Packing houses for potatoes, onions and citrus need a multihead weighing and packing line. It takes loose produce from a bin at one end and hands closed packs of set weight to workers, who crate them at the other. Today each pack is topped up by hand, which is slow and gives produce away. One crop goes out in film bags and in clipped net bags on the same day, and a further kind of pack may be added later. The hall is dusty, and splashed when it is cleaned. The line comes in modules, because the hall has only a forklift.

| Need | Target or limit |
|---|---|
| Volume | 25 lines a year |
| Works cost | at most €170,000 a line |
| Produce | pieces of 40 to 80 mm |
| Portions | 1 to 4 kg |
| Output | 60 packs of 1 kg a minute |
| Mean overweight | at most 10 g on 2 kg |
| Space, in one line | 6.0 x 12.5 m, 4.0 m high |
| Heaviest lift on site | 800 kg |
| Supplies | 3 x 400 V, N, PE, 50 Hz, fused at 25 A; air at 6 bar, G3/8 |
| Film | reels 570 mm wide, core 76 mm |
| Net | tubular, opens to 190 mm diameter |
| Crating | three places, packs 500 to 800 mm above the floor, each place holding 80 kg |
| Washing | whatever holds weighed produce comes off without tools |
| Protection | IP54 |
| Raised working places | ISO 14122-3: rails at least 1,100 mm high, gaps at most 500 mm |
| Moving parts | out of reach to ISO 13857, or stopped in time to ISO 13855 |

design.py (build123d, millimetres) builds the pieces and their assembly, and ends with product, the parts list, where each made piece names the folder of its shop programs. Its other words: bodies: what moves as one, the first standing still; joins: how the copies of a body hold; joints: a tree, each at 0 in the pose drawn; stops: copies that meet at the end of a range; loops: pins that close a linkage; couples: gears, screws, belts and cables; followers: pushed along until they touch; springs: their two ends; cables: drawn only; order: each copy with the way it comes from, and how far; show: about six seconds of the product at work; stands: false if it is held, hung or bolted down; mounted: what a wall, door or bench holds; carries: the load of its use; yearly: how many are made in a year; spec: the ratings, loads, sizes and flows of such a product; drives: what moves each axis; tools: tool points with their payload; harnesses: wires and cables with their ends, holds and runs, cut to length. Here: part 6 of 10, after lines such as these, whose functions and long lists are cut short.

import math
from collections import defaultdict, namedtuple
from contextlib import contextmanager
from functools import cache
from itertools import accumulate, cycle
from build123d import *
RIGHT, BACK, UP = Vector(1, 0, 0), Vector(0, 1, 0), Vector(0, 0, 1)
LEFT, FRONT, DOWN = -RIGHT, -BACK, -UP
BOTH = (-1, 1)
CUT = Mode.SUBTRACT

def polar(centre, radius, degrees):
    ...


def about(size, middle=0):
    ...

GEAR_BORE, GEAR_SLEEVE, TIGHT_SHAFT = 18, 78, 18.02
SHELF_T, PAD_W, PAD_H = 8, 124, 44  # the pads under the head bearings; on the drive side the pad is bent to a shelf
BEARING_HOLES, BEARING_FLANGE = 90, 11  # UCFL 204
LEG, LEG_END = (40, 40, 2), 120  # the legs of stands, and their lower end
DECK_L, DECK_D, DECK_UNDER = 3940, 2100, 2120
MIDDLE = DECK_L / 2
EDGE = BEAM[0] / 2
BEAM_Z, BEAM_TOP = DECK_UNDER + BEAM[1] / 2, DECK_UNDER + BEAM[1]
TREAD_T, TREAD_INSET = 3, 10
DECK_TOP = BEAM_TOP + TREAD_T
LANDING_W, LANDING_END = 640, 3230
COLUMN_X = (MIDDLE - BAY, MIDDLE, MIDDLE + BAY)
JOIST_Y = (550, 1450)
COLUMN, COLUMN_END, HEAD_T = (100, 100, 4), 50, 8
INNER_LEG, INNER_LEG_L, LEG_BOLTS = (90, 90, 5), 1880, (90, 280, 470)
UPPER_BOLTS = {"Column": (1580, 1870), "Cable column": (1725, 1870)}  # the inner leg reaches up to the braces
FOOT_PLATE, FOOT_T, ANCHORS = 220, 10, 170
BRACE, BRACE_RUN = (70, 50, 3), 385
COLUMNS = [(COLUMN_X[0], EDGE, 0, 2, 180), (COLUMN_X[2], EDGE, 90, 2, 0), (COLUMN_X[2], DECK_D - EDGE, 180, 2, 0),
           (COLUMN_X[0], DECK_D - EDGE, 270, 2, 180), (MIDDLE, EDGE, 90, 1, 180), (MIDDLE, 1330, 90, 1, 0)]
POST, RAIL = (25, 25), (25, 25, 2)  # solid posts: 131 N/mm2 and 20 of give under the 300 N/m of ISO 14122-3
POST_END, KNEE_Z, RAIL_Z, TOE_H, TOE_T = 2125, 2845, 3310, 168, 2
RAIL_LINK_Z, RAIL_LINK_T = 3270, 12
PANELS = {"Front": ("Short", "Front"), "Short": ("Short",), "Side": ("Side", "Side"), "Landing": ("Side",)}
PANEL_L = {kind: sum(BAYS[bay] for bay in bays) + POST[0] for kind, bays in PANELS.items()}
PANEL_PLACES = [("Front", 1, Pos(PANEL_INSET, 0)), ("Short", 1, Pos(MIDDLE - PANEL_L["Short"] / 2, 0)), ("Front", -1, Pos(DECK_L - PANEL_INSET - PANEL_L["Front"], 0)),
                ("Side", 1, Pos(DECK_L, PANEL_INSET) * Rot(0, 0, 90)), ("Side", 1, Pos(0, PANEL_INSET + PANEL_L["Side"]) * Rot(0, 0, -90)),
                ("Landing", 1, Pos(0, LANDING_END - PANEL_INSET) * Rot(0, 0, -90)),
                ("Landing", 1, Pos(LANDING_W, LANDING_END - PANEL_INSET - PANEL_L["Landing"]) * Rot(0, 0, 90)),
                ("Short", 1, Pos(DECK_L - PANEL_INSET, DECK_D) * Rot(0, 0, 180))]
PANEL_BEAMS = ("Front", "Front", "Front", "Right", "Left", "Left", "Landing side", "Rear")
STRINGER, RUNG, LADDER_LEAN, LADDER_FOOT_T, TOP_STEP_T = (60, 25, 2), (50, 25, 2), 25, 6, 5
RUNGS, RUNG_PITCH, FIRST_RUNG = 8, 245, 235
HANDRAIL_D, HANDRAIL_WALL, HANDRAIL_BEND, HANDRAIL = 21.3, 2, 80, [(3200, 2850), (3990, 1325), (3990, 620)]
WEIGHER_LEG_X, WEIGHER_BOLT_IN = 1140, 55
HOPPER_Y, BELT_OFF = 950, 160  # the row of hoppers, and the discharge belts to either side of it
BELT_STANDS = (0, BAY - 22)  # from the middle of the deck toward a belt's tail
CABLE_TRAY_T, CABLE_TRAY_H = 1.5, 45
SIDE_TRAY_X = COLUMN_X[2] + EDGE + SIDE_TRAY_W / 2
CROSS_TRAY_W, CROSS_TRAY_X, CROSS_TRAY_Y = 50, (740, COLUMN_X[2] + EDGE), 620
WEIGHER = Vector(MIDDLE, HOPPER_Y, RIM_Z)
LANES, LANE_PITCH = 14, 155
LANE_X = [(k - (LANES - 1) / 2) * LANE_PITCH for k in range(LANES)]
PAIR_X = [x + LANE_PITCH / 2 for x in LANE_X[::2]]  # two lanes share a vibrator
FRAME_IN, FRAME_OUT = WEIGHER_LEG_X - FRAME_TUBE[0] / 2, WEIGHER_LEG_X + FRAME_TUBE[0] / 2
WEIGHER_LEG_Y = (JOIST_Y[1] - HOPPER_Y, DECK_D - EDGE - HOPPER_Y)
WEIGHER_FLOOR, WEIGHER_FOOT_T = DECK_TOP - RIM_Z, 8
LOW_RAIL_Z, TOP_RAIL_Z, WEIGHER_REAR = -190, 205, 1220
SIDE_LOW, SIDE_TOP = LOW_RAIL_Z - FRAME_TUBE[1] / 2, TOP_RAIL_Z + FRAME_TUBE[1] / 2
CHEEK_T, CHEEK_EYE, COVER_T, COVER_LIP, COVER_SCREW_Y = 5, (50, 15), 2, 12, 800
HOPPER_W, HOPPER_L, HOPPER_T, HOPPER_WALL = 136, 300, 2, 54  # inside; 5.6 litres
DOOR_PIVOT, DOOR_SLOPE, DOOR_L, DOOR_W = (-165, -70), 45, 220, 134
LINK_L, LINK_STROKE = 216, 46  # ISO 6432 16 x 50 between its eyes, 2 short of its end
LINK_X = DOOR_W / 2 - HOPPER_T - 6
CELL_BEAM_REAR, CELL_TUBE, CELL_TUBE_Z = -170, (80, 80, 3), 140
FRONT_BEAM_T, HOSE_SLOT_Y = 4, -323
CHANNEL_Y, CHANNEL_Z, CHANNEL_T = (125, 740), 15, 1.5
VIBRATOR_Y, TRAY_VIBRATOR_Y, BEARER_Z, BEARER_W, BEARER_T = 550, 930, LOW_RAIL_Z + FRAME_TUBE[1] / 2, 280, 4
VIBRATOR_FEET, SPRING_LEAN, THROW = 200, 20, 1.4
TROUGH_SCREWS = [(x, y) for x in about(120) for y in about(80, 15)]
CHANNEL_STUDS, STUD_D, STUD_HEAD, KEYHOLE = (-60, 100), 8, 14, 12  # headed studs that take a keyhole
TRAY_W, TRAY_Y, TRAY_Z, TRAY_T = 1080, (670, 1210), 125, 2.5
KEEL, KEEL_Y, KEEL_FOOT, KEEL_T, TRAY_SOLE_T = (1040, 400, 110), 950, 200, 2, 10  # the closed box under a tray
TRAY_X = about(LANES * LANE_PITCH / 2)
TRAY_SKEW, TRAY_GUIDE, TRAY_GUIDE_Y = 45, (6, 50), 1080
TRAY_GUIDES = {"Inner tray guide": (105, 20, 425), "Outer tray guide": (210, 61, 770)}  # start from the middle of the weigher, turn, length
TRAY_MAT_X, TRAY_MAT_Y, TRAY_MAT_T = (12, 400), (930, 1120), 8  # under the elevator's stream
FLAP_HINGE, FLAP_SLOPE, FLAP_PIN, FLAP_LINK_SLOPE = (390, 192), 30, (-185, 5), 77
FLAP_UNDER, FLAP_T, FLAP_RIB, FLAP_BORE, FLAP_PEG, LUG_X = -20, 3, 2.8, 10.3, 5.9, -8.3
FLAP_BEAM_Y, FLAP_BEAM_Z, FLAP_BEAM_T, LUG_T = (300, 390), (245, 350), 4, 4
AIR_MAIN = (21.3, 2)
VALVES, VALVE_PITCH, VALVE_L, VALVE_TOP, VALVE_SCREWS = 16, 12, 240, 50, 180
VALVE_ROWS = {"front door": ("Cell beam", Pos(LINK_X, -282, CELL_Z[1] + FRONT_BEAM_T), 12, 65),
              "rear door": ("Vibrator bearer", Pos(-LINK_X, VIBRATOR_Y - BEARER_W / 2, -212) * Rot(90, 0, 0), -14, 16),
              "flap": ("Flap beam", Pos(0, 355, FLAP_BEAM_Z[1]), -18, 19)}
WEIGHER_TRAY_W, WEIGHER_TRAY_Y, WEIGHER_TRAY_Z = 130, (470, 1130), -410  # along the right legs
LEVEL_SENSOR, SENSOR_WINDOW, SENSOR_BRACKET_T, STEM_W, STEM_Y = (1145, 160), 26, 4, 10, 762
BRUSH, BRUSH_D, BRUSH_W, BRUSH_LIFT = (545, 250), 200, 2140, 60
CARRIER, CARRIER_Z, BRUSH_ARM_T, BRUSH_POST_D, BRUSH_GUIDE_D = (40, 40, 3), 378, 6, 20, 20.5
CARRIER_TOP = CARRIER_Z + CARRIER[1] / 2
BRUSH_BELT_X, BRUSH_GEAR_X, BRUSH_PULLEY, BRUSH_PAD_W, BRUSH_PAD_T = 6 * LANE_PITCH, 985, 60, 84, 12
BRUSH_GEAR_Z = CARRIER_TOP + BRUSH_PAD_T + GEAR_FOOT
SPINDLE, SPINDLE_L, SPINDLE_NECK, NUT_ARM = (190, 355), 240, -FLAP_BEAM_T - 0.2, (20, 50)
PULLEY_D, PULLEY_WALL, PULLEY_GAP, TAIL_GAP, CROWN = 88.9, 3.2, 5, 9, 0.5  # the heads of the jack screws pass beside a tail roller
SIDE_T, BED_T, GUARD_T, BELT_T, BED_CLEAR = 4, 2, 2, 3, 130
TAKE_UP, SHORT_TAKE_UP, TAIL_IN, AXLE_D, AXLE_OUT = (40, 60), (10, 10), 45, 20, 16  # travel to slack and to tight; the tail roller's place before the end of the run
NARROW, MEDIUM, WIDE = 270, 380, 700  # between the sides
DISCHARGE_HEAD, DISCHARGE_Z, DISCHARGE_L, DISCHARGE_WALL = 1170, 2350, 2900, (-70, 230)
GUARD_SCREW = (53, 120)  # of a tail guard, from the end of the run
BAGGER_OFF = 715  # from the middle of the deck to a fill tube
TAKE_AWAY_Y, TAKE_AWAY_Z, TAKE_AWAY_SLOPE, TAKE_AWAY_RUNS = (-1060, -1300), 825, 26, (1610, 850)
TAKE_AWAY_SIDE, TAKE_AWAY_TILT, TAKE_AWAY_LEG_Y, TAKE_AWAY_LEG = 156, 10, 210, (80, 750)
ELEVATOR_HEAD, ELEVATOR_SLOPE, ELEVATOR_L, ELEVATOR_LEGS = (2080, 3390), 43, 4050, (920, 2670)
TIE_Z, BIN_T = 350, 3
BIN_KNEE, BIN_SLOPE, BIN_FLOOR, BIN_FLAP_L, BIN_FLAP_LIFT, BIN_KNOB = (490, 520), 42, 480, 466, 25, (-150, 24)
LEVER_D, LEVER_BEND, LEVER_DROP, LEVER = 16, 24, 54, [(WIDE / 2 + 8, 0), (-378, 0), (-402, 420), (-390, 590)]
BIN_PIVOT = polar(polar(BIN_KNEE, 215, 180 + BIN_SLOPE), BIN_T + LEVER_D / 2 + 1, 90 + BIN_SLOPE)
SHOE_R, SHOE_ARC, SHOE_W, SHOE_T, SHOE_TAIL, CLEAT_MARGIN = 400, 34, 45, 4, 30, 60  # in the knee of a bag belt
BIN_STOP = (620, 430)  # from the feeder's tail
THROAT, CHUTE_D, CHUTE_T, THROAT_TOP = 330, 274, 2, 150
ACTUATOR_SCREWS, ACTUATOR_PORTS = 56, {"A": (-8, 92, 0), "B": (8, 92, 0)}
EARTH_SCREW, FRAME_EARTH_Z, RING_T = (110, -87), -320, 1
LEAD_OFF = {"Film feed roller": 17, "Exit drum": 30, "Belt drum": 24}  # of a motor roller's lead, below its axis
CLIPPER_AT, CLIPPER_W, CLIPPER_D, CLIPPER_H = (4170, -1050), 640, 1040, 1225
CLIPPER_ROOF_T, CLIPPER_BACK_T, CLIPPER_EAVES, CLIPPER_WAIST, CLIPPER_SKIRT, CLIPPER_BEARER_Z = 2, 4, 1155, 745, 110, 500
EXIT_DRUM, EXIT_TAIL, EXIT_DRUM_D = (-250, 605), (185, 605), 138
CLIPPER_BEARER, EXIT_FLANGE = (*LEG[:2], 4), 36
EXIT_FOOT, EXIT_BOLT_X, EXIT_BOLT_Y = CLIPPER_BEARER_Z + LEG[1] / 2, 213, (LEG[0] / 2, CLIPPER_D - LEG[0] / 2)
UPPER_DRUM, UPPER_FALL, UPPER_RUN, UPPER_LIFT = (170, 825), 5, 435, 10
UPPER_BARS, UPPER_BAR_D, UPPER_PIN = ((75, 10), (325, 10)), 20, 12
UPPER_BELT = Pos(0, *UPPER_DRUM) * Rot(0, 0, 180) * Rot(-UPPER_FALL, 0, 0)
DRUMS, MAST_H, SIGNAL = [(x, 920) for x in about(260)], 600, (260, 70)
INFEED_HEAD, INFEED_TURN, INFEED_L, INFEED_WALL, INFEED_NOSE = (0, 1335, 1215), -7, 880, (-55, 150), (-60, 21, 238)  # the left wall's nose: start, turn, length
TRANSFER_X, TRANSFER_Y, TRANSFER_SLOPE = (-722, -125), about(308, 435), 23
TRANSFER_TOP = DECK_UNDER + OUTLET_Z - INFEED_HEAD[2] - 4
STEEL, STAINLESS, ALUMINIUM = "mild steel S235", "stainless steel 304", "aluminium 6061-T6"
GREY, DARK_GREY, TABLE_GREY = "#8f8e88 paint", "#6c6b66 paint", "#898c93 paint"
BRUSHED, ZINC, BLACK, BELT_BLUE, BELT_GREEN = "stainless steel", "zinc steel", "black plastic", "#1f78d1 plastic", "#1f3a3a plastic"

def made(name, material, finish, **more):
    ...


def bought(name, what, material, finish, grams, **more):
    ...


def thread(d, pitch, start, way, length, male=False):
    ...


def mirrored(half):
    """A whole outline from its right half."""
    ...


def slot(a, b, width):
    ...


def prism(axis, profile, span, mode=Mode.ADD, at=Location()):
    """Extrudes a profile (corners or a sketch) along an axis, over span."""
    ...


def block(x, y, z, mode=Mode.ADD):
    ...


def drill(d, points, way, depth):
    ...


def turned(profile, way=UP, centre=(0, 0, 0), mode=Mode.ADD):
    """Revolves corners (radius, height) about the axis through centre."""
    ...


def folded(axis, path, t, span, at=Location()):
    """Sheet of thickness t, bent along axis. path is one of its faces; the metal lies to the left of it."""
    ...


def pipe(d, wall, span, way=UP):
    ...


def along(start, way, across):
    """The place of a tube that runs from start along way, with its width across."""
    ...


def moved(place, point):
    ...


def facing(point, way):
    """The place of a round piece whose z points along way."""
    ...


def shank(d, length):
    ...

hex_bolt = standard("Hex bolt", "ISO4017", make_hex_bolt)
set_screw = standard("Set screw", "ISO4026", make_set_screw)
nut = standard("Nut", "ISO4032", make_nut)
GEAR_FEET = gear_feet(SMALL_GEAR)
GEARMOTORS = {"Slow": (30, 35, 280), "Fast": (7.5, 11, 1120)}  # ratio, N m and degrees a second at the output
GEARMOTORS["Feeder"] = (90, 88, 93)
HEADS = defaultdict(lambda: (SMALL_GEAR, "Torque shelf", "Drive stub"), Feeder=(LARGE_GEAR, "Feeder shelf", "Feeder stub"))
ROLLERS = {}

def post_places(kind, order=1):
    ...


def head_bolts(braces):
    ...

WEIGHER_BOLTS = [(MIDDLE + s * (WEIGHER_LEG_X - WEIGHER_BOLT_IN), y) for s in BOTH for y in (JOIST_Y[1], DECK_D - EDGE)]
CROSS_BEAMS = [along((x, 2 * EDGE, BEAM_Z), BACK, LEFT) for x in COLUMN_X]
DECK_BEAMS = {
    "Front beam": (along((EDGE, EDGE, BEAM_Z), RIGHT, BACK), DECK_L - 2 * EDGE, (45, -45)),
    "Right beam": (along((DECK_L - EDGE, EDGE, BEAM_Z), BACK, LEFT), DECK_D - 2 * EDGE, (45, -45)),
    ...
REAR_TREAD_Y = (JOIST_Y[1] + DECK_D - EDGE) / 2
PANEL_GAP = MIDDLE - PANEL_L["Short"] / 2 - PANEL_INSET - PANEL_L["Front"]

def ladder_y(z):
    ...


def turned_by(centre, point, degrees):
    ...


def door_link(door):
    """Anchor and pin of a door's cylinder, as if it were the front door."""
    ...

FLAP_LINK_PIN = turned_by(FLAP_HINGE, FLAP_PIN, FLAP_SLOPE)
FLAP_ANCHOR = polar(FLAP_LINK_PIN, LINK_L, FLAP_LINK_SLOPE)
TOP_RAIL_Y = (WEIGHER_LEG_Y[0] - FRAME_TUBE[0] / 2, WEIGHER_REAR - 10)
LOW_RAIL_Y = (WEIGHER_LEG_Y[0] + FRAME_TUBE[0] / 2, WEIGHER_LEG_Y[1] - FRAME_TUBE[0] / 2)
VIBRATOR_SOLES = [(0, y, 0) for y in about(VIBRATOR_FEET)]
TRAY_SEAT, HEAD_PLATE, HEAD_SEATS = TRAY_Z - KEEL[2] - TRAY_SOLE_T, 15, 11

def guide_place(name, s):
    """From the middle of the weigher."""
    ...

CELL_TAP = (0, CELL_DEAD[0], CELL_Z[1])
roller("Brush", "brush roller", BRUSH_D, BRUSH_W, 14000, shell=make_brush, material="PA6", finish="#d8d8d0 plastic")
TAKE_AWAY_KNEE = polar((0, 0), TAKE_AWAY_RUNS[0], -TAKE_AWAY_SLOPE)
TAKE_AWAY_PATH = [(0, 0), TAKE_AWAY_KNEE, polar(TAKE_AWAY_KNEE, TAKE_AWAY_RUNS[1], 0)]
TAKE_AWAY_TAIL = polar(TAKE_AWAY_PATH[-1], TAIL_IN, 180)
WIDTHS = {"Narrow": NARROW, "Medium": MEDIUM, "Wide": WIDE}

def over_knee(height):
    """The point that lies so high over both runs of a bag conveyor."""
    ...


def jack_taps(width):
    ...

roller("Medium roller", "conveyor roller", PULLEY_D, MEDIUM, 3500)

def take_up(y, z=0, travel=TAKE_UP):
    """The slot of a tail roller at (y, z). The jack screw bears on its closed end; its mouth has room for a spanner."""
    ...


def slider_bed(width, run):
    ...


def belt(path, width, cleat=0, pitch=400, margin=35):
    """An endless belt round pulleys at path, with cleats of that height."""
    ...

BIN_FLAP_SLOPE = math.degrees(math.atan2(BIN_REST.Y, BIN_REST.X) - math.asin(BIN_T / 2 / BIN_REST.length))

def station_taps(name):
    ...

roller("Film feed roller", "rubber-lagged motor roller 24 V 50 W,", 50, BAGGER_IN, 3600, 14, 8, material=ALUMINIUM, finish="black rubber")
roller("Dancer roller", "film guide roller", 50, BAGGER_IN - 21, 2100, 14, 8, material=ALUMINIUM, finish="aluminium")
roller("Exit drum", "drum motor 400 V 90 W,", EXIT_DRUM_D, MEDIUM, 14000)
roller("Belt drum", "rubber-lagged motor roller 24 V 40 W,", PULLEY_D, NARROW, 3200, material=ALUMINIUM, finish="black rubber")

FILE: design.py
@made("Punch dome", STEEL, "#b9bcbf paint")
def make_punch_dome():
    with BuildPart() as piece:
        turned([(77, 0), (77, 5, 8), (104, 70, 40), (58, 160, 12), (0, 160), (0, 158.5), (57.1, 158.5, 10.5), (102.4, 69.9, 38.5), (75.5, 5.3, 9.5), (75.5, 0)])
    return piece.part


@bought("Wire drum", "drum of flat clip wire", "HDPE", "white plastic", 9000, prop=True)
def make_wire_drum():
    with BuildPart() as piece:
        turned([(0, 0), (102, 0, 4), (102, 165, 4), (40, 165), (40, 20), (0, 20)])
    return piece.part


@made("Wire mast", STEEL, ZINC)
def make_wire_mast():
    return pipe(20, 2, (0, MAST_H))


@made("Mast head", STEEL, GREY)
def make_mast_head():
    x = DRUMS[1][0]
    with BuildPart() as piece:
        prism("z", mirrored([(x - 18, -15, 5), (x - 18, -60, 10), (x + 18, -60, 10), (x + 18, 260, 10), (x - 18, 260, 10), (x - 18, 15, 5)]), (0, 6))
        drill(8, [(u, y, 0) for u, _ in DRUMS for y in (-35, 240)], UP, 6)
    return piece.part


@bought("Wire guide", "ceramic-lined wire guide 60, M8", "PA6", "#2b2833 plastic", 110, threads=[thread(8, 1.25, (0, 0, 0), DOWN, 12, True)])
def make_wire_guide():
    with BuildPart() as piece:
        prism("x", [(-28, 0), (110, 0), (110, 12, 4), (10, 52, 25), (-34, 45, 22)], about(24))
        drill(6, [(0, -40, 30)], BACK, 160)
        shank(8, 12)
    return piece.part


UPPER_PIVOT, UPPER_REST = (tuple(moved(UPPER_BELT, (0, *bar)))[1:] for bar in UPPER_BARS)


def exit_side(s):
    """Stands on its flange. A horn takes the pivot of the upper belt, and a post carries its nose."""
    low, tail, rear, deck = EXIT_FOOT + 12, EXIT_FOOT + 40, CLIPPER_D - 5, 690
    (post, post_rear), land = about(26, UPPER_REST[0]), UPPER_REST[1] - UPPER_PIN / 2
    (horn, horn_rear), tip = about(70, UPPER_PIVOT[0]), UPPER_PIVOT[1] + 36
    with BuildPart() as piece:
        folded("y", [(-s * SIDE_T / 2, tail), (-s * SIDE_T / 2, EXIT_FOOT), (s * EXIT_FLANGE, EXIT_FOOT)][::s], SIDE_T, (2, rear))
        prism("x", [(post, land, 3), (post, deck - 15, 10), (-320, deck - 15, 68), (-320, low, 68), (rear, low), (rear, tail), (248, tail, 4), (248, deck + 40, 10),
                    (horn_rear, deck + 40, 10), (horn_rear, tip, 10), (horn, tip, 10), (horn, deck, 10), (post_rear, deck, 10), (post_rear, land, 3)], about(SIDE_T))
        prism("x", slot(UPPER_PIVOT, polar(UPPER_PIVOT, 50, 90), UPPER_PIN + 0.3), about(SIDE_T), CUT)
        drill(11, [(-SIDE_T, *EXIT_DRUM)], RIGHT, 2 * SIDE_T)
        drill(9, [(s * (EXIT_BOLT_X - (MEDIUM + SIDE_T) / 2), y, EXIT_FOOT) for y in EXIT_BOLT_Y], UP, SIDE_T)
        if s > 0:
            drill(14, [(-SIDE_T, *polar(EXIT_DRUM, LEAD_OFF["Exit drum"], 270))], RIGHT, 2 * SIDE_T)  # cable
        take_up(*EXIT_TAIL, SHORT_TAKE_UP)
    return piece.part


@made("Exit side", STEEL, DARK_GREY)
def make_exit_side():
    return exit_side(1)


@made("Left exit side", STEEL, DARK_GREY)
def make_left_exit_side():
    return exit_side(-1)


def drum_holes(x):
    """The bolt and the lead of a belt drum."""
    drill(11, [(x - SIDE_T, 0, 0)], RIGHT, 2 * SIDE_T)
    drill(14, [(x - SIDE_T, 0, -LEAD_OFF["Belt drum"])], RIGHT, 2 * SIDE_T)


@made("Upper belt frame", STEEL, "#8b9a9e paint")
def make_upper_belt_frame():
    """A channel inside the belt: its web presses the lower run on the bag, and its sides end in the nose plates."""
    half, web, nose, end = NARROW / 2 + SIDE_T, 0.5 - PULLEY_D / 2, UPPER_RUN - 100, UPPER_RUN + 55
    with BuildPart() as side:
        prism("x", [(-40, -42, 20), (30, -42, 10), (45, web + 12, 5), (nose - 10, web + 12, 4), (nose, -50, 4), (end, -50, 8), (end, 52, 8), (nose, 52, 4), (nose - 10, 42, 4), (-40, 42, 30)], about(SIDE_T))
        take_up(UPPER_RUN, 0, SHORT_TAKE_UP)
        drum_holes(0)
        drill(UPPER_BAR_D + 0.2, [(-SIDE_T, *bar) for bar in UPPER_BARS], RIGHT, 2 * SIDE_T)
    with BuildPart() as piece:
        folded("y", [(-half, web + 20), (-half, web), (half, web), (half, web + 20)], SIDE_T, (BED_CLEAR / 2, nose - 20))
        with Locations(*[(x, 0, 0) for x in about(NARROW + SIDE_T)]):
            add(side.part)
    return piece.part


UPPER_BAR_L = (MEDIUM - 1, MEDIUM + 24)  # between its shoulders, and in all


@made("Upper belt bar", STEEL, "#8b9a9e paint")
def make_upper_belt_bar():
    shoulder, end = (length / 2 for length in UPPER_BAR_L)
    with BuildPart() as piece:
        turned([(v, u) for u, v in mirrored([(end, 0), (end, UPPER_PIN / 2 - 0.5), (end - 0.5, UPPER_PIN / 2), (shoulder, UPPER_PIN / 2), (shoulder, UPPER_BAR_D / 2)])], RIGHT)
    return piece.part


@bought("Upper belt", "endless sponge-faced belt 250 x 3, 1.15 m", "rubber PU", "#172325 plastic", 1000)
def make_upper_belt():
    return belt([(0, 0), (UPPER_RUN, 0)], NARROW)


@made("Exit bed", STAINLESS, BRUSHED)
def make_exit_bed():
    return slider_bed(MEDIUM, EXIT_TAIL[0] - EXIT_DRUM[0] + 10)


def wrapped(wheels):
    """The outline of a belt round wheels (centre, radius), taken anticlockwise."""
    normals = [math.degrees(math.atan2(b[1] - a[1], b[0] - a[0]) - math.acos((r - q) / math.dist(a, b))) for (a, r), (b, q) in zip(wheels, wheels[1:] + wheels[:1])]
    wraps = [(after - before) % 360 for before, after in zip(normals[-1:] + normals, normals)]
    return [(*polar(centre, r / math.cos(math.radians(wrap / 4)), normal - k * wrap / 4), r) for (centre, r), normal, wrap in zip(wheels, normals, wraps) for k in (3, 1)]


@bought("Exit belt", "endless rough-top belt 360 x 3, 1.25 m", "rubber PU", BELT_GREEN, 1600)
def make_exit_belt():
    wheels = [(EXIT_DRUM, EXIT_DRUM_D / 2), (EXIT_TAIL, PULLEY_D / 2)]
    with BuildPart() as piece:
        prism("x", wrapped([(centre, r + BELT_T) for centre, r in wheels]), about(MEDIUM - 4 * PULLEY_GAP))
        prism("x", wrapped(wheels), about(MEDIUM), CUT)
    return piece.part


INFEED_BLUE = "#a9b8be paint"


def transfer_floor(x):
    return x, TRANSFER_TOP - (x - TRANSFER_X[0]) * math.tan(math.radians(TRANSFER_SLOPE))


@made("Infeed wall", STAINLESS, INFEED_BLUE)
def make_infeed_wall():
    """The left side of the infeed belt. It is notched for the chute, and its nose turns in over the net funnel."""
    (low, top), (start, turn, length), sill = INFEED_WALL, INFEED_NOSE, transfer_floor(-NARROW / 2)[1] - 4
    knee = (-SIDE_T / 2, start)
    with BuildPart() as piece:
        folded("z", [(knee[0], INFEED_L), knee, polar(knee, length, 270 + turn)], SIDE_T, (low, top))
        block(about(SIDE_T), TRANSFER_Y, (sill, top), CUT)
        drill(11, [(-SIDE_T, 0, 0)], RIGHT, 2 * SIDE_T)
        take_up(INFEED_L - TAIL_IN, 0, SHORT_TAKE_UP)
    return piece.part


@made("Infeed side", STAINLESS, INFEED_BLUE)
def make_infeed_side():
    low, top = INFEED_WALL
    with BuildPart() as piece:
        prism("x", [(-50, low, 10), (INFEED_L, low), (INFEED_L, top, 10), (-50, top, 10)], about(SIDE_T))
        drum_holes(0)
        take_up(INFEED_L - TAIL_IN, 0, SHORT_TAKE_UP)
    return piece.part


@made("Infeed bed", STAINLESS, BRUSHED)
def make_infeed_bed():
    return slider_bed(NARROW, INFEED_L)


@bought("Infeed belt", "endless food belt PU 250 x 3, 1.95 m", "rubber PU", BELT_BLUE, 1700)
def make_infeed_belt():
    return belt([(0, 0), (INFEED_L - TAIL_IN, 0)], NARROW)


@made("Transfer chute", STAINLESS, INFEED_BLUE)
def make_transfer_chute():
    """From under the outer leg of the right diverter. Its front wall rises beside the leg, and its rear wall runs on across the belt."""
    (start, lip), (front, rear), t, half = TRANSFER_X, TRANSFER_Y, CHUTE_T, NARROW / 2
    fall, run = Pos(start, 0, TRANSFER_TOP) * Rot(0, TRANSFER_SLOPE, 0), math.dist(transfer_floor(start), transfer_floor(lip))
    heel, toe, relief = ((p.X, p.Z) for p in (moved(fall, (x, 0, 2 * t)) for x in (0, run, run + 8)))
    with BuildPart() as piece:
        folded("x", [(front, 2 * t), (front, -t), (rear, -t), (rear, 2 * t)], t, (0, run), fall)
        prism("y", [heel, toe, (toe[0], INFEED_WALL[1] + 110, 10), (-300, 500, 20), (-440, 555, 10), (-440, TRANSFER_TOP + 12, 10), (heel[0], TRANSFER_TOP + 12)], (front, front + t))
        prism("y", [heel, toe, relief, (relief[0], PULLEY_D / 2 + 9), (half, PULLEY_D / 2 + 9), (half, INFEED_WALL[1] + 110), (-250, TRANSFER_TOP + 12, 20), (heel[0], TRANSFER_TOP + 12)], (rear - t, rear))
    return piece.part


@made("Chute stand", STAINLESS, DARK_GREY)
def make_chute_stand():
    """Both sides of the infeed belt stand on it. It closes the left side from there to the clipper's back."""
    half = NARROW / 2 + SIDE_T
    flange = [turned_by((0, 0), (x, CLIPPER_D + CLIPPER_BACK_T - INFEED_HEAD[1]), -INFEED_TURN) for x in about(30, 25 - CLIPPER_W / 2)]
    with BuildPart() as piece:
        folded("z", [(half, INFEED_L - 200), (half, INFEED_L), (-half, INFEED_L), (-half, 150), *flange], CHUTE_T, (-INFEED_HEAD[2], INFEED_WALL[0]))
        block((-CLIPPER_W, 0), (-CLIPPER_W, 170), (-INFEED_HEAD[2], CLIPPER_SKIRT - INFEED_HEAD[2]), CUT)
    return piece.part


# ---------------------------------------------------------------- erection: places, bodies, joins, joints and order

AT, BODIES = defaultdict(list), defaultdict(list, frame=[])
JOINS, JOINTS, STOPS, LOOPS, COUPLES, DRIVES, TOOLS, SPRINGS, FOLLOWERS, CABLES, HARNESSES, ORDER = ([] for _ in range(12))
DATUMS, BENCHES = [Location()], [ORDER]
HERE = Location()
REACH = 40  # the least way in of a piece


@contextmanager
def datum(place):
    """Places and ways inside are measured from here."""
    DATUMS.append(DATUMS[-1] * place)
    yield
    DATUMS.pop()


def spot(point):
    return [round(v, 4) for v in (DATUMS[-1] * Pos(Vector(point))).position]


def heading(way):
    return [round(v, 6) for v in (DATUMS[-1] * Pos(way)).position - DATUMS[-1].position]


def step(copies, way):
    """way: where it comes from, a list of moves from its place outward, or how it is made in place."""
    if isinstance(way, str):
        how = {"in_place": way}
    elif isinstance(way, list):
        how = {"path": [heading(w) for w in way]}
    else:
        how = {"from": heading(way.normalized()), "travel": round(max(way.length, REACH))}
    BENCHES[-1].append({"put": copies, **(how if BENCHES[-1] else {})})


@contextmanager
def aside(name, way=UP):
    """A unit that is built on the bench and goes in whole."""
    BENCHES.append([])
    yield
    steps = BENCHES.pop()
    BENCHES[-1].append({"group": name, "steps": steps})
    step(["@" + name], way)


def copy_of(piece, place, body):
    AT[piece].append(DATUMS[-1] * place)
    BODIES[body].append(f"{piece}-{len(AT[piece])}")
    return BODIES[body][-1]


def join(copy, **joins):
    for how, others in joins.items():
        JOINS.extend([copy, other, how] for other in ([others] if isinstance(others, str) else others))


def put(piece, place=HERE, way=UP, body="frame", **joins):
    copy = copy_of(piece, place, body)
    step([copy], way)
    join(copy, **joins)
    return copy


def put_unit(parts, place, way):
    """A bought unit; parts gives the body of each of its pieces."""
    copies = [copy_of(piece, place, body) for piece, body in parts.items()]
    step(copies, way)
    return copies


def fasten(piece, points, way, body="frame", then=None):
    """then: the further way out of a screw that is set in a closed place."""
    copies = [copy_of(piece, facing(point, way), body) for point in points]
    step(copies, [way * 25, *then] if then else way)
    return copies


def joint(name, kind, at, axis, span=None, on="frame", **more):
    """The joint that moves the body of the same name."""
    JOINTS.append({"name": name, "type": kind, "on": on, "moves": name, "at": spot(at), "axis": heading(axis), **({"range": list(span)} if span else {}), **more})


def stop(name, at, moving, fixed):
    STOPS.append({"joint": name, "at": at, "between": [moving, fixed]})


def drive(name, by, rated, peak, speed, **more):
    DRIVES.append({"joint": name, "by": list(by), "rated": rated, "peak": peak, "speed": speed, **more})


def couple(follows, leads, between, **how):
    COUPLES.append({"follows": follows, "drive": leads, "between": list(between), **how})


def fit_gearmotor(name, pace, side=1):
    """Pushes a gearmotor onto the keyed shaft of the body name, and screws it to its shelf."""
    box, wheel = put_unit({f"{pace} gearmotor": "frame", f"{pace} worm wheel": name}, HERE, RIGHT * side * 100)
    screw_gearmotor(name, pace, (box, wheel), side)


def screw_gearmotor(name, pace, copies, side=1):
    gear = HEADS[pace][0]
    fasten(hex_bolt(gear.screw, 20), [(side * gear.holes[0] / 2, y, -gear.foot - SHELF_T) for y in about(gear.holes[1])], DOWN)
    _, torque, speed = GEARMOTORS[pace]
    joint(name, "hinge", (0, 0, 0), RIGHT)
    drive(name, copies, torque, 2 * torque, speed)


def fit_roller(name, piece, centre, wall, way, on="frame"):
    width, tap = ROLLERS[piece]
    copies = put_unit({f"{piece} axle": on, piece: name}, Pos(0, *centre), way)
    for s in BOTH:
        fasten(hex_bolt(tap, 20), [(s * (width / 2 + wall), *centre)], RIGHT * s, on)
    joint(name, "hinge", (0, *centre), RIGHT, on=on)
    return copies


def fit_feet(legs, places, foot="Leg foot", turn=0):
    for leg, (x, y) in zip(legs, places):
        put(foot, Pos(x, y, LEG_END) * Rot(0, 0, turn), DOWN, press=leg)


def erect_column(number, x, y, turn, braces, bolt_turn):
    kind = "Cable column" if x == COLUMN_X[2] else "Column"
    with datum(Pos(x, y) * Rot(0, 0, bolt_turn)), aside(f"column foot {number}"):
        foot = put("Foot plate")
        put("Inner leg", along((COLUMN[0] / 2 - COLUMN[2] - INNER_LEG[0] / 2, 0, FOOT_T), UP, RIGHT), weld=foot)
    with datum(Pos(x, y) * Rot(0, 0, turn)), aside(f"column {number}", UP * INNER_LEG_L):
        column = put(kind, Rot(0, 0, bolt_turn - turn) * along((0, 0, COLUMN_END), UP, RIGHT))
        head = put("Corner head plate" if braces == 2 else "Middle head plate", Pos(0, 0, DECK_UNDER), weld=column)
        for out in (RIGHT, BACK)[:braces]:
            put("Knee brace", along(out * EDGE + UP * (DECK_UNDER - HEAD_T - BRACE_RUN), out + UP, UP - out), out - UP, weld=[column, head])
    with datum(Pos(x, y) * Rot(0, 0, bolt_turn)):
        fasten(hex_bolt(12, 20), [(COLUMN[0] / 2, 0, z) for z in LEG_BOLTS + UPPER_BOLTS[kind]], RIGHT)


def erect_deck():
    def beam(name, *others):
        return put(name, DECK_BEAMS[name][0], weld=others)

    with aside("deck"):
        front = beam("Front beam")
        right, left = beam("Right beam", front), beam("Left beam", front)
        rear = beam("Rear beam", right, left)
        end = beam("Landing end beam", left)
        side = beam("Landing side beam", rear, end)
        cross = [put("Cross beam", place, weld=[front, rear]) for place in CROSS_BEAMS]
        joists = {(name, s): put("Joist", along((MIDDLE + s * EDGE, y, BEAM_Z), RIGHT * s, BACK * s), weld=[cross[1], cross[1 + s]])
                  for name, y in zip(("Front", "Rear"), JOIST_Y) for s in BOTH}
        put("Side cable tray", Pos(SIDE_TRAY_X, 0, DECK_UNDER), RIGHT, weld=cross[2])
        put("Cross cable tray", Pos(0, CROSS_TRAY_Y, DECK_UNDER - CABLE_TRAY_H), DOWN, weld=cross[1:])
        for s, outer, tread in zip(BOTH, (left, right), ("Side tread", "Cabinet tread")):
            put(tread, Pos(MIDDLE + s * (MIDDLE - COLUMN_X[0] / 2), DECK_D / 2, BEAM_TOP), weld=[outer, cross[1 + s], front, rear] + [side, end] * (s < 0))
        put("Front tread", Pos(MIDDLE, TREAD_INSET, BEAM_TOP), weld=[front, *(joists["Front", s] for s in BOTH)])
        put("Rear tread", Pos(MIDDLE, REAR_TREAD_Y, BEAM_TOP), weld=[rear, *(joists["Rear", s] for s in BOTH)])


def erect_panel(number, kind, order, place, beam):
    xs, y = post_places(kind, order), -POST[1] / 2
    with datum(place), aside(f"railing {number}", FRONT):
        top = put(f"{kind} top rail", along((xs[0], y, RAIL_Z), RIGHT, DOWN))
        posts = [put("Middle post" if x in xs[1:-1] else "End post", along((x, y, POST_END), UP, LEFT if x == xs[-1] else RIGHT), DOWN, weld=[top, f"{beam} beam-1"]) for x in xs]
        for k, bay in enumerate(PANELS[kind][::order]):
            put(f"{bay} knee rail", Pos(xs[k] + POST[0] / 2, y, KNEE_Z), FRONT, weld=posts[k:k + 2])
        put(f"{kind} toe board", Pos(0, 0, BEAM_TOP) * (HERE if order > 0 else Pos(PANEL_L[kind], 0, TOE_H) * Rot(0, 180, 0)), BACK, weld=posts)
    return posts


def erect_platform():
    for number, column in enumerate(COLUMNS, 1):
        erect_column(number, *column)
    erect_deck()
    for x, y, turn, braces, _ in COLUMNS:
        with datum(Pos(x, y, DECK_UNDER - HEAD_T) * Rot(0, 0, turn)):
            fasten(hex_bolt(12, 20), [(*p, 0) for p in head_bolts(braces)], DOWN)
    panels = [erect_panel(number, *panel, beam) for number, (panel, beam) in enumerate(zip(PANEL_PLACES, PANEL_BEAMS), 1)]
    for k, x in enumerate(about(PANEL_L["Short"] + PANEL_GAP, MIDDLE)):
        put("Rail link", Pos(x, -POST[1] / 2, RAIL_LINK_Z), FRONT, weld=[panels[k][-1], panels[k + 1][0]])
    for x, turn, posts in ((0, 0, [panels[4][-1], panels[0][0]]), (DECK_L, 90, [panels[2][-1], panels[3][0]])):
        put("Corner link", Pos(x, 0, RAIL_LINK_Z) * Rot(0, 0, turn), UP * 80, weld=posts)
    climb = Vector(0, *polar((0, 0), 1, 90 + LADDER_LEAN))
    with aside("ladder", BACK):
        top, stringers = put("Top step", Pos(0, LANDING_END, BEAM_TOP), weld="Landing end beam-1"), []
        for s, x in zip(BOTH, about(LANDING_W + STRINGER[1], LANDING_W / 2)):
            stringers.append(put("Stringer", along((x, ladder_y(LADDER_FOOT_T), LADDER_FOOT_T), climb, climb.cross(RIGHT)), RIGHT * s, weld=top))
            put("Ladder foot", Pos(x, ladder_y(LADDER_FOOT_T), 0), DOWN, weld=stringers[-1])
        for z in range(FIRST_RUNG, FIRST_RUNG + RUNGS * RUNG_PITCH, RUNG_PITCH):
            put("Rung", Pos(0, ladder_y(z), z), BACK, weld=stringers)
    for s, stringer, post in zip(BOTH, stringers, (panels[5][0], panels[6][-1])):
        put("Handrail", Pos(LANDING_W / 2 + s * (LANDING_W / 2 + STRINGER[1] + HANDRAIL_D / 2), *HANDRAIL[1]), RIGHT * s, weld=[stringer, post])

def fit_lane_cylinder(name, piece, x, anchor, pin, way):
    """A swivelling cylinder that holds the body name shut, and opens it by drawing in."""
    a, b = Vector(x, *anchor), Vector(x, *pin)
    out = (b - a).normalized()
    copies = put_unit({piece: f"{name} swivel", f"{piece} rod": f"{name} stroke"}, facing(a, out), way)
    joint(f"{name} swivel", "hinge", a, RIGHT)
    joint(f"{name} stroke", "slide", a + out * 100, -out, (0, LINK_STROKE), on=f"{name} swivel")
    LOOPS.append({"between": [f"{name} stroke", name], "at": spot(b), "axis": heading(RIGHT)})
    drive(f"{name} stroke", copies, 100, 120, 400)
    return copies[0]


def fit_hopper(lane):
    cell = put("Load cell", way=DOWN)
    fasten(hex_bolt(8, 20), [Vector(CELL_TAP) + UP * FRONT_BEAM_T], UP)
    with aside(f"hopper {lane}", [UP * KEYHOLE, BACK * 6, DOWN * 84, FRONT * 215, UP * 56, FRONT * 400]):  # also its way out for washing, over the discharge belt
        right = put("Hopper right half")
        left = put("Hopper left half", Rot(0, 0, 180), LEFT, weld=right)
        for door, turn, half in (("front", 0, right), ("rear", 180, left)):
            name, (anchor, pin) = f"{door} door {lane}", door_link(door)
            with datum(Rot(0, 0, turn)):
                put("Hopper door", Pos(0, *DOOR_PIVOT) * Rot(-DOOR_SLOPE, 0, 0), FRONT + DOWN, name)
                fasten("Door pin", [(HOPPER_W / 2, *DOOR_PIVOT)], LEFT)
                joint(name, "hinge", (0, *DOOR_PIVOT), LEFT)
                join(fit_lane_cylinder(name, "Door cylinder", LINK_X, anchor, pin, [LEFT * 15, (FRONT + DOWN) * 100]), snap=half)
    join(left, rests=cell)
    TOOLS.append({"on": left, "at": spot((0, 0, -100)), "payload_kg": 3})


def vibrate(name, copies, top, newtons):
    """A vibrator throws square to its springs."""
    joint(name, "slide", (0, 0, top - HEAD_PLATE), Vector(0, *polar((0, 0), 1, 180 - SPRING_LEAN)), (-THROW, THROW))
    drive(name, copies, newtons, 2 * newtons, 440)


def bolt_vibrator():
    """Through the bearer into its isolators, with thread lock."""
    fasten(hex_bolt(10, 20), [Vector(p) + UP * (BEARER_Z - BEARER_T) for p in VIBRATOR_SOLES], DOWN)


def fit_channels(first):
    """Two lanes on their vibrator."""
    lanes = {f"channel {lane}": x for lane, x in enumerate(about(LANE_PITCH), first)}
    with aside(f"channels {first} and {first + 1}", [UP * 5, BACK * 400, UP * 700]):
        base = copy_of("Lane vibrator", Pos(0, 0, BEARER_Z), "frame")
        heads = [copy_of("Lane vibrator head", Pos(x, 0, BEARER_Z), name) for name, x in lanes.items()]
        step([base, *heads], UP)
        for (name, x), head in zip(lanes.items(), heads):
            with datum(Pos(x, 0, 0)):
                put("Channel", Pos(0, 0, CHANNEL_Z), [BACK * KEYHOLE, UP * REACH], name, snap=head)
                vibrate(name, (base, head), CHANNEL_Z, 250)
    bolt_vibrator()


def fit_tray(name, s):
    """A spreading tray on its vibrator; the screws have thread lock."""
    skew = Rot(0, 0, s * TRAY_SKEW)
    with aside(name):
        copies = put_unit({"Tray vibrator": "frame", "Tray vibrator head": name}, Pos(0, 0, BEARER_Z) * skew, UP)
        weld_tray(name, s)
        with datum(skew):
            for side in BOTH:
                fasten(hex_bolt(8, 20), [(x, y, TRAY_SEAT - HEAD_SEATS) for x, y in TROUGH_SCREWS if x * side > 0], DOWN, name, [RIGHT * side * 150, DOWN * 200])
    with datum(skew):
        bolt_vibrator()
        vibrate(name, copies, TRAY_SEAT, 1200)


def weld_tray(name, s):
    with aside(f"{name} pan"):
        tray = put("Right spreading tray" if s > 0 else "Left spreading tray", Pos(0, 0, TRAY_Z), UP, name)
        keel = put("Tray keel", Pos(0, KEEL_Y - TRAY_VIBRATOR_Y, TRAY_Z), DOWN, name, weld=tray)
        put("Tray sole", Pos(0, 0, TRAY_SEAT + TRAY_SOLE_T / 2) * Rot(0, 90 - 90 * s, 0), DOWN, name, weld=keel)
        with datum(Pos(-s * TRAY_X[1], -TRAY_VIBRATOR_Y, TRAY_Z + TRAY_T)):
            for piece in TRAY_GUIDES:
                put(piece, Pos(0, 0, TRAY_GUIDE[1] / 2) * guide_place(piece, s), UP, name, weld=tray)
            put("Tray mat", Pos(0, 0, TRAY_MAT_T / 2) * Rot(0, 90 - 90 * s, 0), UP * 120, name, glue=tray)


def fit_flap(name, x):
    with aside(name, [FRONT * 13 + DOWN * 7, FRONT * 40, FRONT * 130 + UP * 37, UP * 500]):
        with datum(Pos(x, *FLAP_HINGE) * Rot(FLAP_SLOPE, 0, 0)):
            put("Lane flap", body=name)
            joint(name, "hinge", (0, 0, 0), LEFT)
        fit_lane_cylinder(name, "Flap cylinder", x, FLAP_ANCHOR, FLAP_LINK_PIN, LEFT)


def fit_brush():
    lift, (y, z) = "brush lift", BRUSH
    # The posts stand in their guides while the carrier is welded onto them, so they take their pitch and lean from the frame
    posts = [put("Brush post", Pos(x, y, CARRIER_Z - CARRIER[1] / 2), UP * 650, lift) for x in about(2 * WEIGHER_LEG_X)]
    with aside("brush"):
        carrier = put("Brush carrier", Pos(-FRAME_OUT, y, CARRIER_Z), body=lift, weld=posts)
        for x in about(BRUSH_W + BRUSH_ARM_T):
            put("Brush arm", Pos(x, y, z), DOWN, lift, weld=carrier)
        pad = put("Brush motor pad", Pos(BRUSH_GEAR_X, y, CARRIER_TOP + BRUSH_PAD_T), UP, lift, weld=carrier)
        put("Brush belt guard", Pos(BRUSH_GEAR_X - BRUSH_PAD_W / 2, y, BRUSH_GEAR_Z), LEFT, lift, weld=pad)
        arm = put("Spindle nut arm", Pos(*SPINDLE, CARRIER_TOP), UP, lift, weld=carrier)
        joint(lift, "slide", (0, y, CARRIER_Z), UP, (0, BRUSH_LIFT))
        _, brush = fit_roller("brush", "Brush", BRUSH, BRUSH_ARM_T, DOWN, lift)
        with datum(Pos(BRUSH_GEAR_X, y, BRUSH_GEAR_Z)):
            box, wheel = put_unit({"Slow gearmotor": lift, "Slow worm wheel": "brush drive"}, HERE, UP)
            fasten(hex_bolt(6, 20), [(u, v, w - BRUSH_PAD_T) for u, v, w in GEAR_FEET[::3]], DOWN, lift)
            with aside("brush pulley", LEFT):
                pulley = put("Brush pulley", body="brush drive", press=wheel)
                put("Key", body="brush drive")
            joint("brush drive", "hinge", (0, 0, 0), RIGHT, on=lift)
        put("Brush belt", Pos(BRUSH_BELT_X, y, z), "wound", lift)
    _, torque, speed = GEARMOTORS["Slow"]
    drive("brush drive", (box, wheel), torque, 2 * torque, speed)
    couple("brush", "brush drive", (brush, pulley), belt="Brush belt-1")
    with datum(Pos(*SPINDLE, FLAP_BEAM_Z[1])):
        spindle = put("Brush spindle", body="handwheel")
        put(nut(10), facing((0, 0, -FLAP_BEAM_T - 0.2), DOWN), [DOWN * 15, BACK * 55, RIGHT * 60, UP * 200], "handwheel")
        put("Handwheel", Pos(0, 0, SPINDLE_L), UP, "handwheel")
        fasten(set_screw(6, 12), [(17, 0, SPINDLE_L - 15)], RIGHT, "handwheel")
        joint("handwheel", "hinge", (0, 0, 0), DOWN, (0, BRUSH_LIFT * 180))
    couple(lift, "handwheel", (arm, spindle), ratio=2 / 360)


def erect_weigher():
    with datum(Pos(WEIGHER)), aside("weigher"):
        bearers, cheeks = [], []
        for s in BOTH:
            x, out = s * WEIGHER_LEG_X, RIGHT * s
            with aside(f"weigher side {s + 2}", out):
                top = put("Weigher top rail", along((x, TOP_RAIL_Y[0], TOP_RAIL_Z), BACK, out))
                legs = [put("Weigher leg", along((x, y, WEIGHER_FLOOR + WEIGHER_FOOT_T), UP, RIGHT), DOWN, weld=top) for y in WEIGHER_LEG_Y]
                put("Weigher foot", Pos(x, sum(WEIGHER_LEG_Y) / 2, WEIGHER_FLOOR) * Rot(0, 0, 90 - 90 * s), DOWN, weld=legs)
                low = put("Weigher low rail", along((x, LOW_RAIL_Y[0], LOW_RAIL_Z), BACK, out), out, weld=legs + bearers)
                cheeks.append(put("Weigher cheek", Pos(s * (FRAME_OUT + CHEEK_T / 2), 0, 0), out, weld=[legs[0], top]))
            bearers = bearers or [put("Vibrator bearer", Pos(0, y, BEARER_Z), RIGHT, weld=low) for y in (VIBRATOR_Y, TRAY_VIBRATOR_Y)]
        put("Weigher cable tray", Pos(FRAME_IN - WEIGHER_TRAY_W / 2, 0, WEIGHER_TRAY_Z), LEFT, weld=legs)
        put("Sensor bracket", Pos(FRAME_IN, *LEVEL_SENSOR), LEFT, weld=top)
        with aside("cell beam"):
            beam = put("Cell beam", weld=cheeks)
            put("Cell beam tube", Pos(-FRAME_OUT, CELL_BEAM_REAR + CELL_TUBE[0] / 2, CELL_TUBE_Z), BACK, weld=[beam, *cheeks])
        with aside("flap beam"):
            beam = put("Flap beam", weld=cheeks)
            for x in PAIR_X:
                put("Flap lug", Pos(x + LUG_X, 0, 0), FRONT + DOWN, weld=beam)
            put("Hose conduit", Pos(0, FLAP_BEAM_Y[0] + 15, FLAP_BEAM_Z[1] + AIR_MAIN[0] / 2), weld=beam)
        for _, place, *_ in VALVE_ROWS.values():
            with datum(place):
                put("Valve terminal")
                fasten(hex_bolt(6, 12), [(x, 0, -BEARER_T) for x in about(VALVE_SCREWS)], DOWN)
        EARTH_BOLTS["frame"], = fasten(hex_bolt(6, 12), [(FRAME_IN - RING_T, WEIGHER_LEG_Y[1], FRAME_EARTH_Z)], LEFT)
        for lane, x in enumerate(LANE_X, 1):
            with datum(Pos(x, 0, 0)):
                fit_hopper(lane)
        for pair, x in enumerate(PAIR_X):
            with datum(Pos(x, VIBRATOR_Y, 0)):
                fit_channels(2 * pair + 1)
        for number, x in enumerate(TRAY_X, 1):
            with datum(Pos(x, TRAY_VIBRATOR_Y, 0)):
                fit_tray(f"tray {number}", BOTH[number - 1])
        for lane, x in enumerate(LANE_X, 1):
            fit_flap(f"flap {lane}", x)
        for piece, d, centre in (("Flap shaft", 10, FLAP_HINGE), ("Anchor rod", 6, FLAP_ANCHOR)):
            put(piece, Pos(0, *centre), RIGHT)
            fasten(nut(d), [(-FRAME_OUT - CHEEK_T, *centre)], LEFT)
        fit_brush()
        put("Level sensor", Pos(FRAME_IN, *LEVEL_SENSOR), RIGHT * 60)
        for s in BOTH:
            put("Weigher side cover", Pos(s * FRAME_OUT, 0, (SIDE_LOW + SIDE_TOP) / 2) * Rot(0, 90 - 90 * s, 0), RIGHT * s)
            fasten(hex_bolt(6, 12), [(s * (FRAME_OUT + COVER_T), COVER_SCREW_Y, z) for z in (LOW_RAIL_Z, TOP_RAIL_Z)], RIGHT * s)
    fasten(hex_bolt(12, 20), [(*p, DECK_TOP + WEIGHER_FOOT_T) for p in WEIGHER_BOLTS], UP)


def fit_sides(piece, width, bed, left=None):
    return [put(kind, Pos(s * (width + SIDE_T) / 2, 0, 0), RIGHT * s, weld=bed) for s, kind in zip(BOTH, (left or piece, piece))]


def head_datum(width, side, tilt, gear):
    return datum(Rot(tilt, 0, 0) * Pos(side * (width / 2 + SIDE_T + gear.out), 0, 0))


def fit_pads(sides, width, pace, side, tilt):
    """The shelf on the drive's side, and the pad on the other."""
    gear, shelf, _ = HEADS[pace]
    with head_datum(width, side, tilt, gear):
        put(shelf, Pos(0, 0, -gear.foot) * Rot(0, 0, 90 - 90 * side), RIGHT * side, weld=sides[side > 0])
    put("Bearing pad", Rot(tilt, 0, 0) * Rot(0, 0, 90 + 90 * side) * Pos(width / 2 + SIDE_T, 0, 0), LEFT * side, weld=sides[side < 0])


def fit_head(name, size, pace, side, tilt, way=UP * 320):
    """The head pulley in its bearings, with the gearmotor on its shaft."""
    width, (gear, _, driven) = WIDTHS[size], HEADS[pace]
    with datum(Rot(tilt, 0, 0)):
        with aside(f"{name} pulley", way):
            shell = put(f"{size} pulley shell", body=name)
            stubs = [put(driven if s == side else "Plain stub", Rot(0, 0, 90 - 90 * s) * Pos(width / 2 - PULLEY_GAP, 0, 0), RIGHT * s, name, weld=shell) for s in BOTH]
        for s, stub in zip(BOTH, stubs):
            _, ring = put_unit({"Flange bearing": "frame", "Flange bearing ring": name}, Rot(0, 0, 90 - 90 * s) * Pos(width / 2 + SIDE_T + SHELF_T, 0, 0), RIGHT * s * 140)
            join(ring, press=stub)
            fasten(hex_bolt(10, 20), [(s * (width / 2 + SIDE_T + SHELF_T + BEARING_FLANGE), y, 0) for y in about(BEARING_HOLES)], RIGHT * s)
    with head_datum(width, side, tilt, gear):
        put("Key", Pos(0, 0, (gear.bore - GEAR_BORE) / 2), body=name)
        fit_gearmotor(name, pace, side)
    return shell


def fit_idlers(name, size, tail, idlers=(), travel=TAKE_UP, on="frame", tail_way=BACK * 200):
    """Two jack screws tension and track the belt at its crowned tail roller. idlers: name, centre and way in."""
    rollers = {f"{name} {what}": fit_roller(f"{name} {what}", f"{size} roller", centre, SIDE_T, way)[1] for what, centre, way in idlers}
    _, rollers[f"{name} tail"] = put_unit({f"{size} tail roller axle": on, f"{size} tail roller": f"{name} tail"}, Pos(0, *tail), tail_way)
    fasten(hex_bolt(10, sum(travel) + AXLE_D), [Vector(p) + Vector(0, *tail) + BACK * travel[1] for p in jack_taps(WIDTHS[size])], BACK, on)
    joint(f"{name} tail", "hinge", (0, *tail), RIGHT, on=on)
    return rollers


def fit_belt(name, piece, shell, rollers, on="frame"):
    loop = put(piece, way="wound", body=on)  # spliced hot on the conveyor
    for idler, copy in rollers.items():
        couple(idler, name, (copy, shell), belt=loop)


def erect_discharge(name, s):
    with datum(Pos(MIDDLE + s * DISCHARGE_HEAD, HOPPER_Y + s * BELT_OFF, DISCHARGE_Z) * Rot(0, 0, 90 * s)):
        stands = [(0, DISCHARGE_HEAD + y, BEAM_TOP - DISCHARGE_Z) for y in BELT_STANDS]
        with aside(name):
            bed = put("Discharge bed")
            sides = fit_sides("Discharge side", NARROW, bed, "Discharge inner side")
            for stand in stands:
                put("Discharge stand", Pos(stand), DOWN, weld=sides)
            put("Discharge hood", way=FRONT * 250, weld=sides)
            fit_pads(sides, NARROW, "Fast", 1, 90)
            shell = fit_head(name, "Narrow", "Fast", 1, 90, [UP * 64, FRONT * 150])
            fit_belt(name, "Discharge belt", shell, fit_idlers(name, "Narrow", (DISCHARGE_L - TAIL_IN, 0)))
            with datum(Pos(0, DISCHARGE_L, 0)):
                put("Tail guard", way=BACK)
                for k in BOTH:
                    fasten(hex_bolt(6, 12), [(k * (NARROW / 2 + SIDE_T + GUARD_T), *GUARD_SCREW)], RIGHT * k)
        fasten(hex_bolt(10, 20), [Vector(p) + UP * SIDE_T for p in stands], UP, then=[BACK * 50, RIGHT * 200, UP * 500])


def erect_take_away(name, s, y):
    with datum(Pos(MIDDLE + s * BAGGER_OFF, y, TAKE_AWAY_Z)), aside(name, FRONT * 1400):
        incline = put("Bag incline bed", Rot(-TAKE_AWAY_SLOPE, 0, 0))
        sides = fit_sides("Bag conveyor side", MEDIUM, incline)
        put("Bag landing bed", Pos(0, *TAKE_AWAY_KNEE), UP * 100, weld=sides)
        legs = []
        for k, side in zip(BOTH, sides):
            put("Belt skid", Pos(k * (MEDIUM - SHOE_W) / 2, *over_knee(PULLEY_D / 2 + BELT_T + SHOE_R)) * Rot(-TAKE_AWAY_SLOPE / 2, 0, 0), weld=side)
            legs.append(put("Bag conveyor leg", along((k * (MEDIUM / 2 + SIDE_T + LEG[0] / 2), TAKE_AWAY_LEG_Y, TAKE_AWAY_LEG[0] - TAKE_AWAY_Z), UP, RIGHT), RIGHT * k, weld=side))
        put("Nip guard", Pos(MEDIUM / 2 - 1.5, 0, 0), FRONT, weld=sides[1])
        put("Bag conveyor sole", Pos(0, TAKE_AWAY_LEG_Y, TAKE_AWAY_LEG[0] - TAKE_AWAY_Z), DOWN, weld=legs)
        put("Bag conveyor heel", Pos(0, TAKE_AWAY_PATH[-1][0] - 200, -TAKE_AWAY_Z), DOWN * 100, weld=sides)
        fit_pads(sides, MEDIUM, "Slow", -1, TAKE_AWAY_TILT)
        for x in about(MEDIUM + 2 * SIDE_T + LEG[0]):
            put("Levelling foot", Pos(x, TAKE_AWAY_LEG_Y, -TAKE_AWAY_Z), DOWN * 100)
        shell = fit_head(name, "Medium", "Slow", -1, TAKE_AWAY_TILT)
        fit_belt(name, "Bag belt", shell, fit_idlers(name, "Medium", TAKE_AWAY_TAIL, [("knee", TAKE_AWAY_KNEE, DOWN * 150)]))


def erect_incline(kind, pace, head, slope, length, leg_y, weld_bin, fit_bin=None, **tail_way):
    """Frame and bin are one weldment, painted before anything is fitted."""
    name, x, tail = kind.lower(), WIDE / 2 + SIDE_T + LEG[0] / 2, Pos(0, *polar((0, head[1]), length, -slope))
    with datum(Pos(MIDDLE, head[0], 0)), aside(name, BACK * 1200):
        belt_line = Pos(0, 0, head[1]) * Rot(-slope, 0, 0)
        with datum(belt_line):
            sides = fit_sides(f"{kind} side", WIDE, put(f"{kind} bed"))
            fit_pads(sides, WIDE, pace, -1, 0)
        legs = {(s * x, y): put(leg, along((s * x, y, LEG_END), UP, RIGHT), RIGHT * s, weld=side)
                for s, side in zip(BOTH, sides) for leg, y in zip((f"{kind} head leg", "Short leg" if kind == "Feeder" else f"{kind} tail leg"), leg_y)}
        for s, y in zip(BOTH, leg_y):
            put("Cross tie", Pos(LEG[0] / 2 - x, y, TIE_Z), BACK * s, weld=[legs[-x, y], legs[x, y]])
            put(f"{kind} tie", along((s * x, leg_y[0] + LEG[0] / 2, TIE_Z), BACK, LEFT), RIGHT * s, weld=[legs[s * x, v] for v in leg_y])
        with datum(tail):
            weld_bin(sides)
        fit_feet(legs.values(), legs)
        with datum(belt_line):
            shell, rollers = fit_head(name, "Wide", pace, -1, 0), fit_idlers(name, "Wide", (length - TAIL_IN, 0), **tail_way)
            fit_belt(name, f"{kind} belt", shell, rollers)
        if fit_bin:
            with datum(tail):
                fit_bin()


def weld_boot(sides):
    put("Tail pan", Rot(-ELEVATOR_SLOPE, 0, 0), Vector(0, *polar((0, 0), 400, -ELEVATOR_SLOPE)), weld=sides)
    with aside("boot", UP * 400):
        put("Boot brush", way=FRONT, weld=put("Elevator boot", weld=sides))


def weld_feed_bin(sides):
    cheeks = [put("Bin cheek", Pos(s * (WIDE - BIN_T) / 2, 0, 0), UP * 300, weld=side) for s, side in zip(BOTH, sides)]
    put("Bin back", way=UP * 900, weld=cheeks)
    with datum(Pos(0, *BIN_PIVOT)):
        lever = put("Bin handle", Rot(-LEVER_DROP, 0, 0), LEFT * 800, "bin flap")
        put("Bin flap", Rot(BIN_FLAP_SLOPE, 0, 0), [FRONT * 20 + UP * 20, UP * 900], "bin flap", weld=lever)


def fit_feed_bin():
    name, cheek = "bin flap", "Bin cheek-1"
    with datum(Pos(0, *BIN_PIVOT) * Rot(BIN_FLAP_SLOPE, 0, 0)):
        knob, = fasten("Star knob", [(-WIDE / 2, *BIN_KNOB)], LEFT, name)
        joint(name, "hinge", (0, 0, 0), LEFT, (0, BIN_FLAP_LIFT), holds_by=[knob, cheek])
    stop(name, 0, "Bin flap-1", "Bin back-1")
    stop(name, BIN_FLAP_LIFT, knob, cheek)
    with datum(Pos(WIDE / 2, *BIN_STOP) * Rot(0, 0, 90)):
        put("Bin stop box", way=FRONT)
        fasten(hex_bolt(6, 12), [Vector(p) + BACK * BIN_T for p in station_taps("Stop box")], BACK)


def fit_actuator(name, wall, span, sense, way=BACK):
    """At the datum of its mounting face."""
    copies = put_unit({"Rotary actuator": "frame", "Rotary actuator pinion": name}, HERE, way)
    fasten(hex_bolt(6, 12 if wall < 5 else 20), [(x, -wall, 0) for x in about(ACTUATOR_SCREWS)], FRONT)
    joint(name, "hinge", (0, 0, 0), BACK * sense, span)
    drive(name, copies, 10, 12, 360)
    return copies
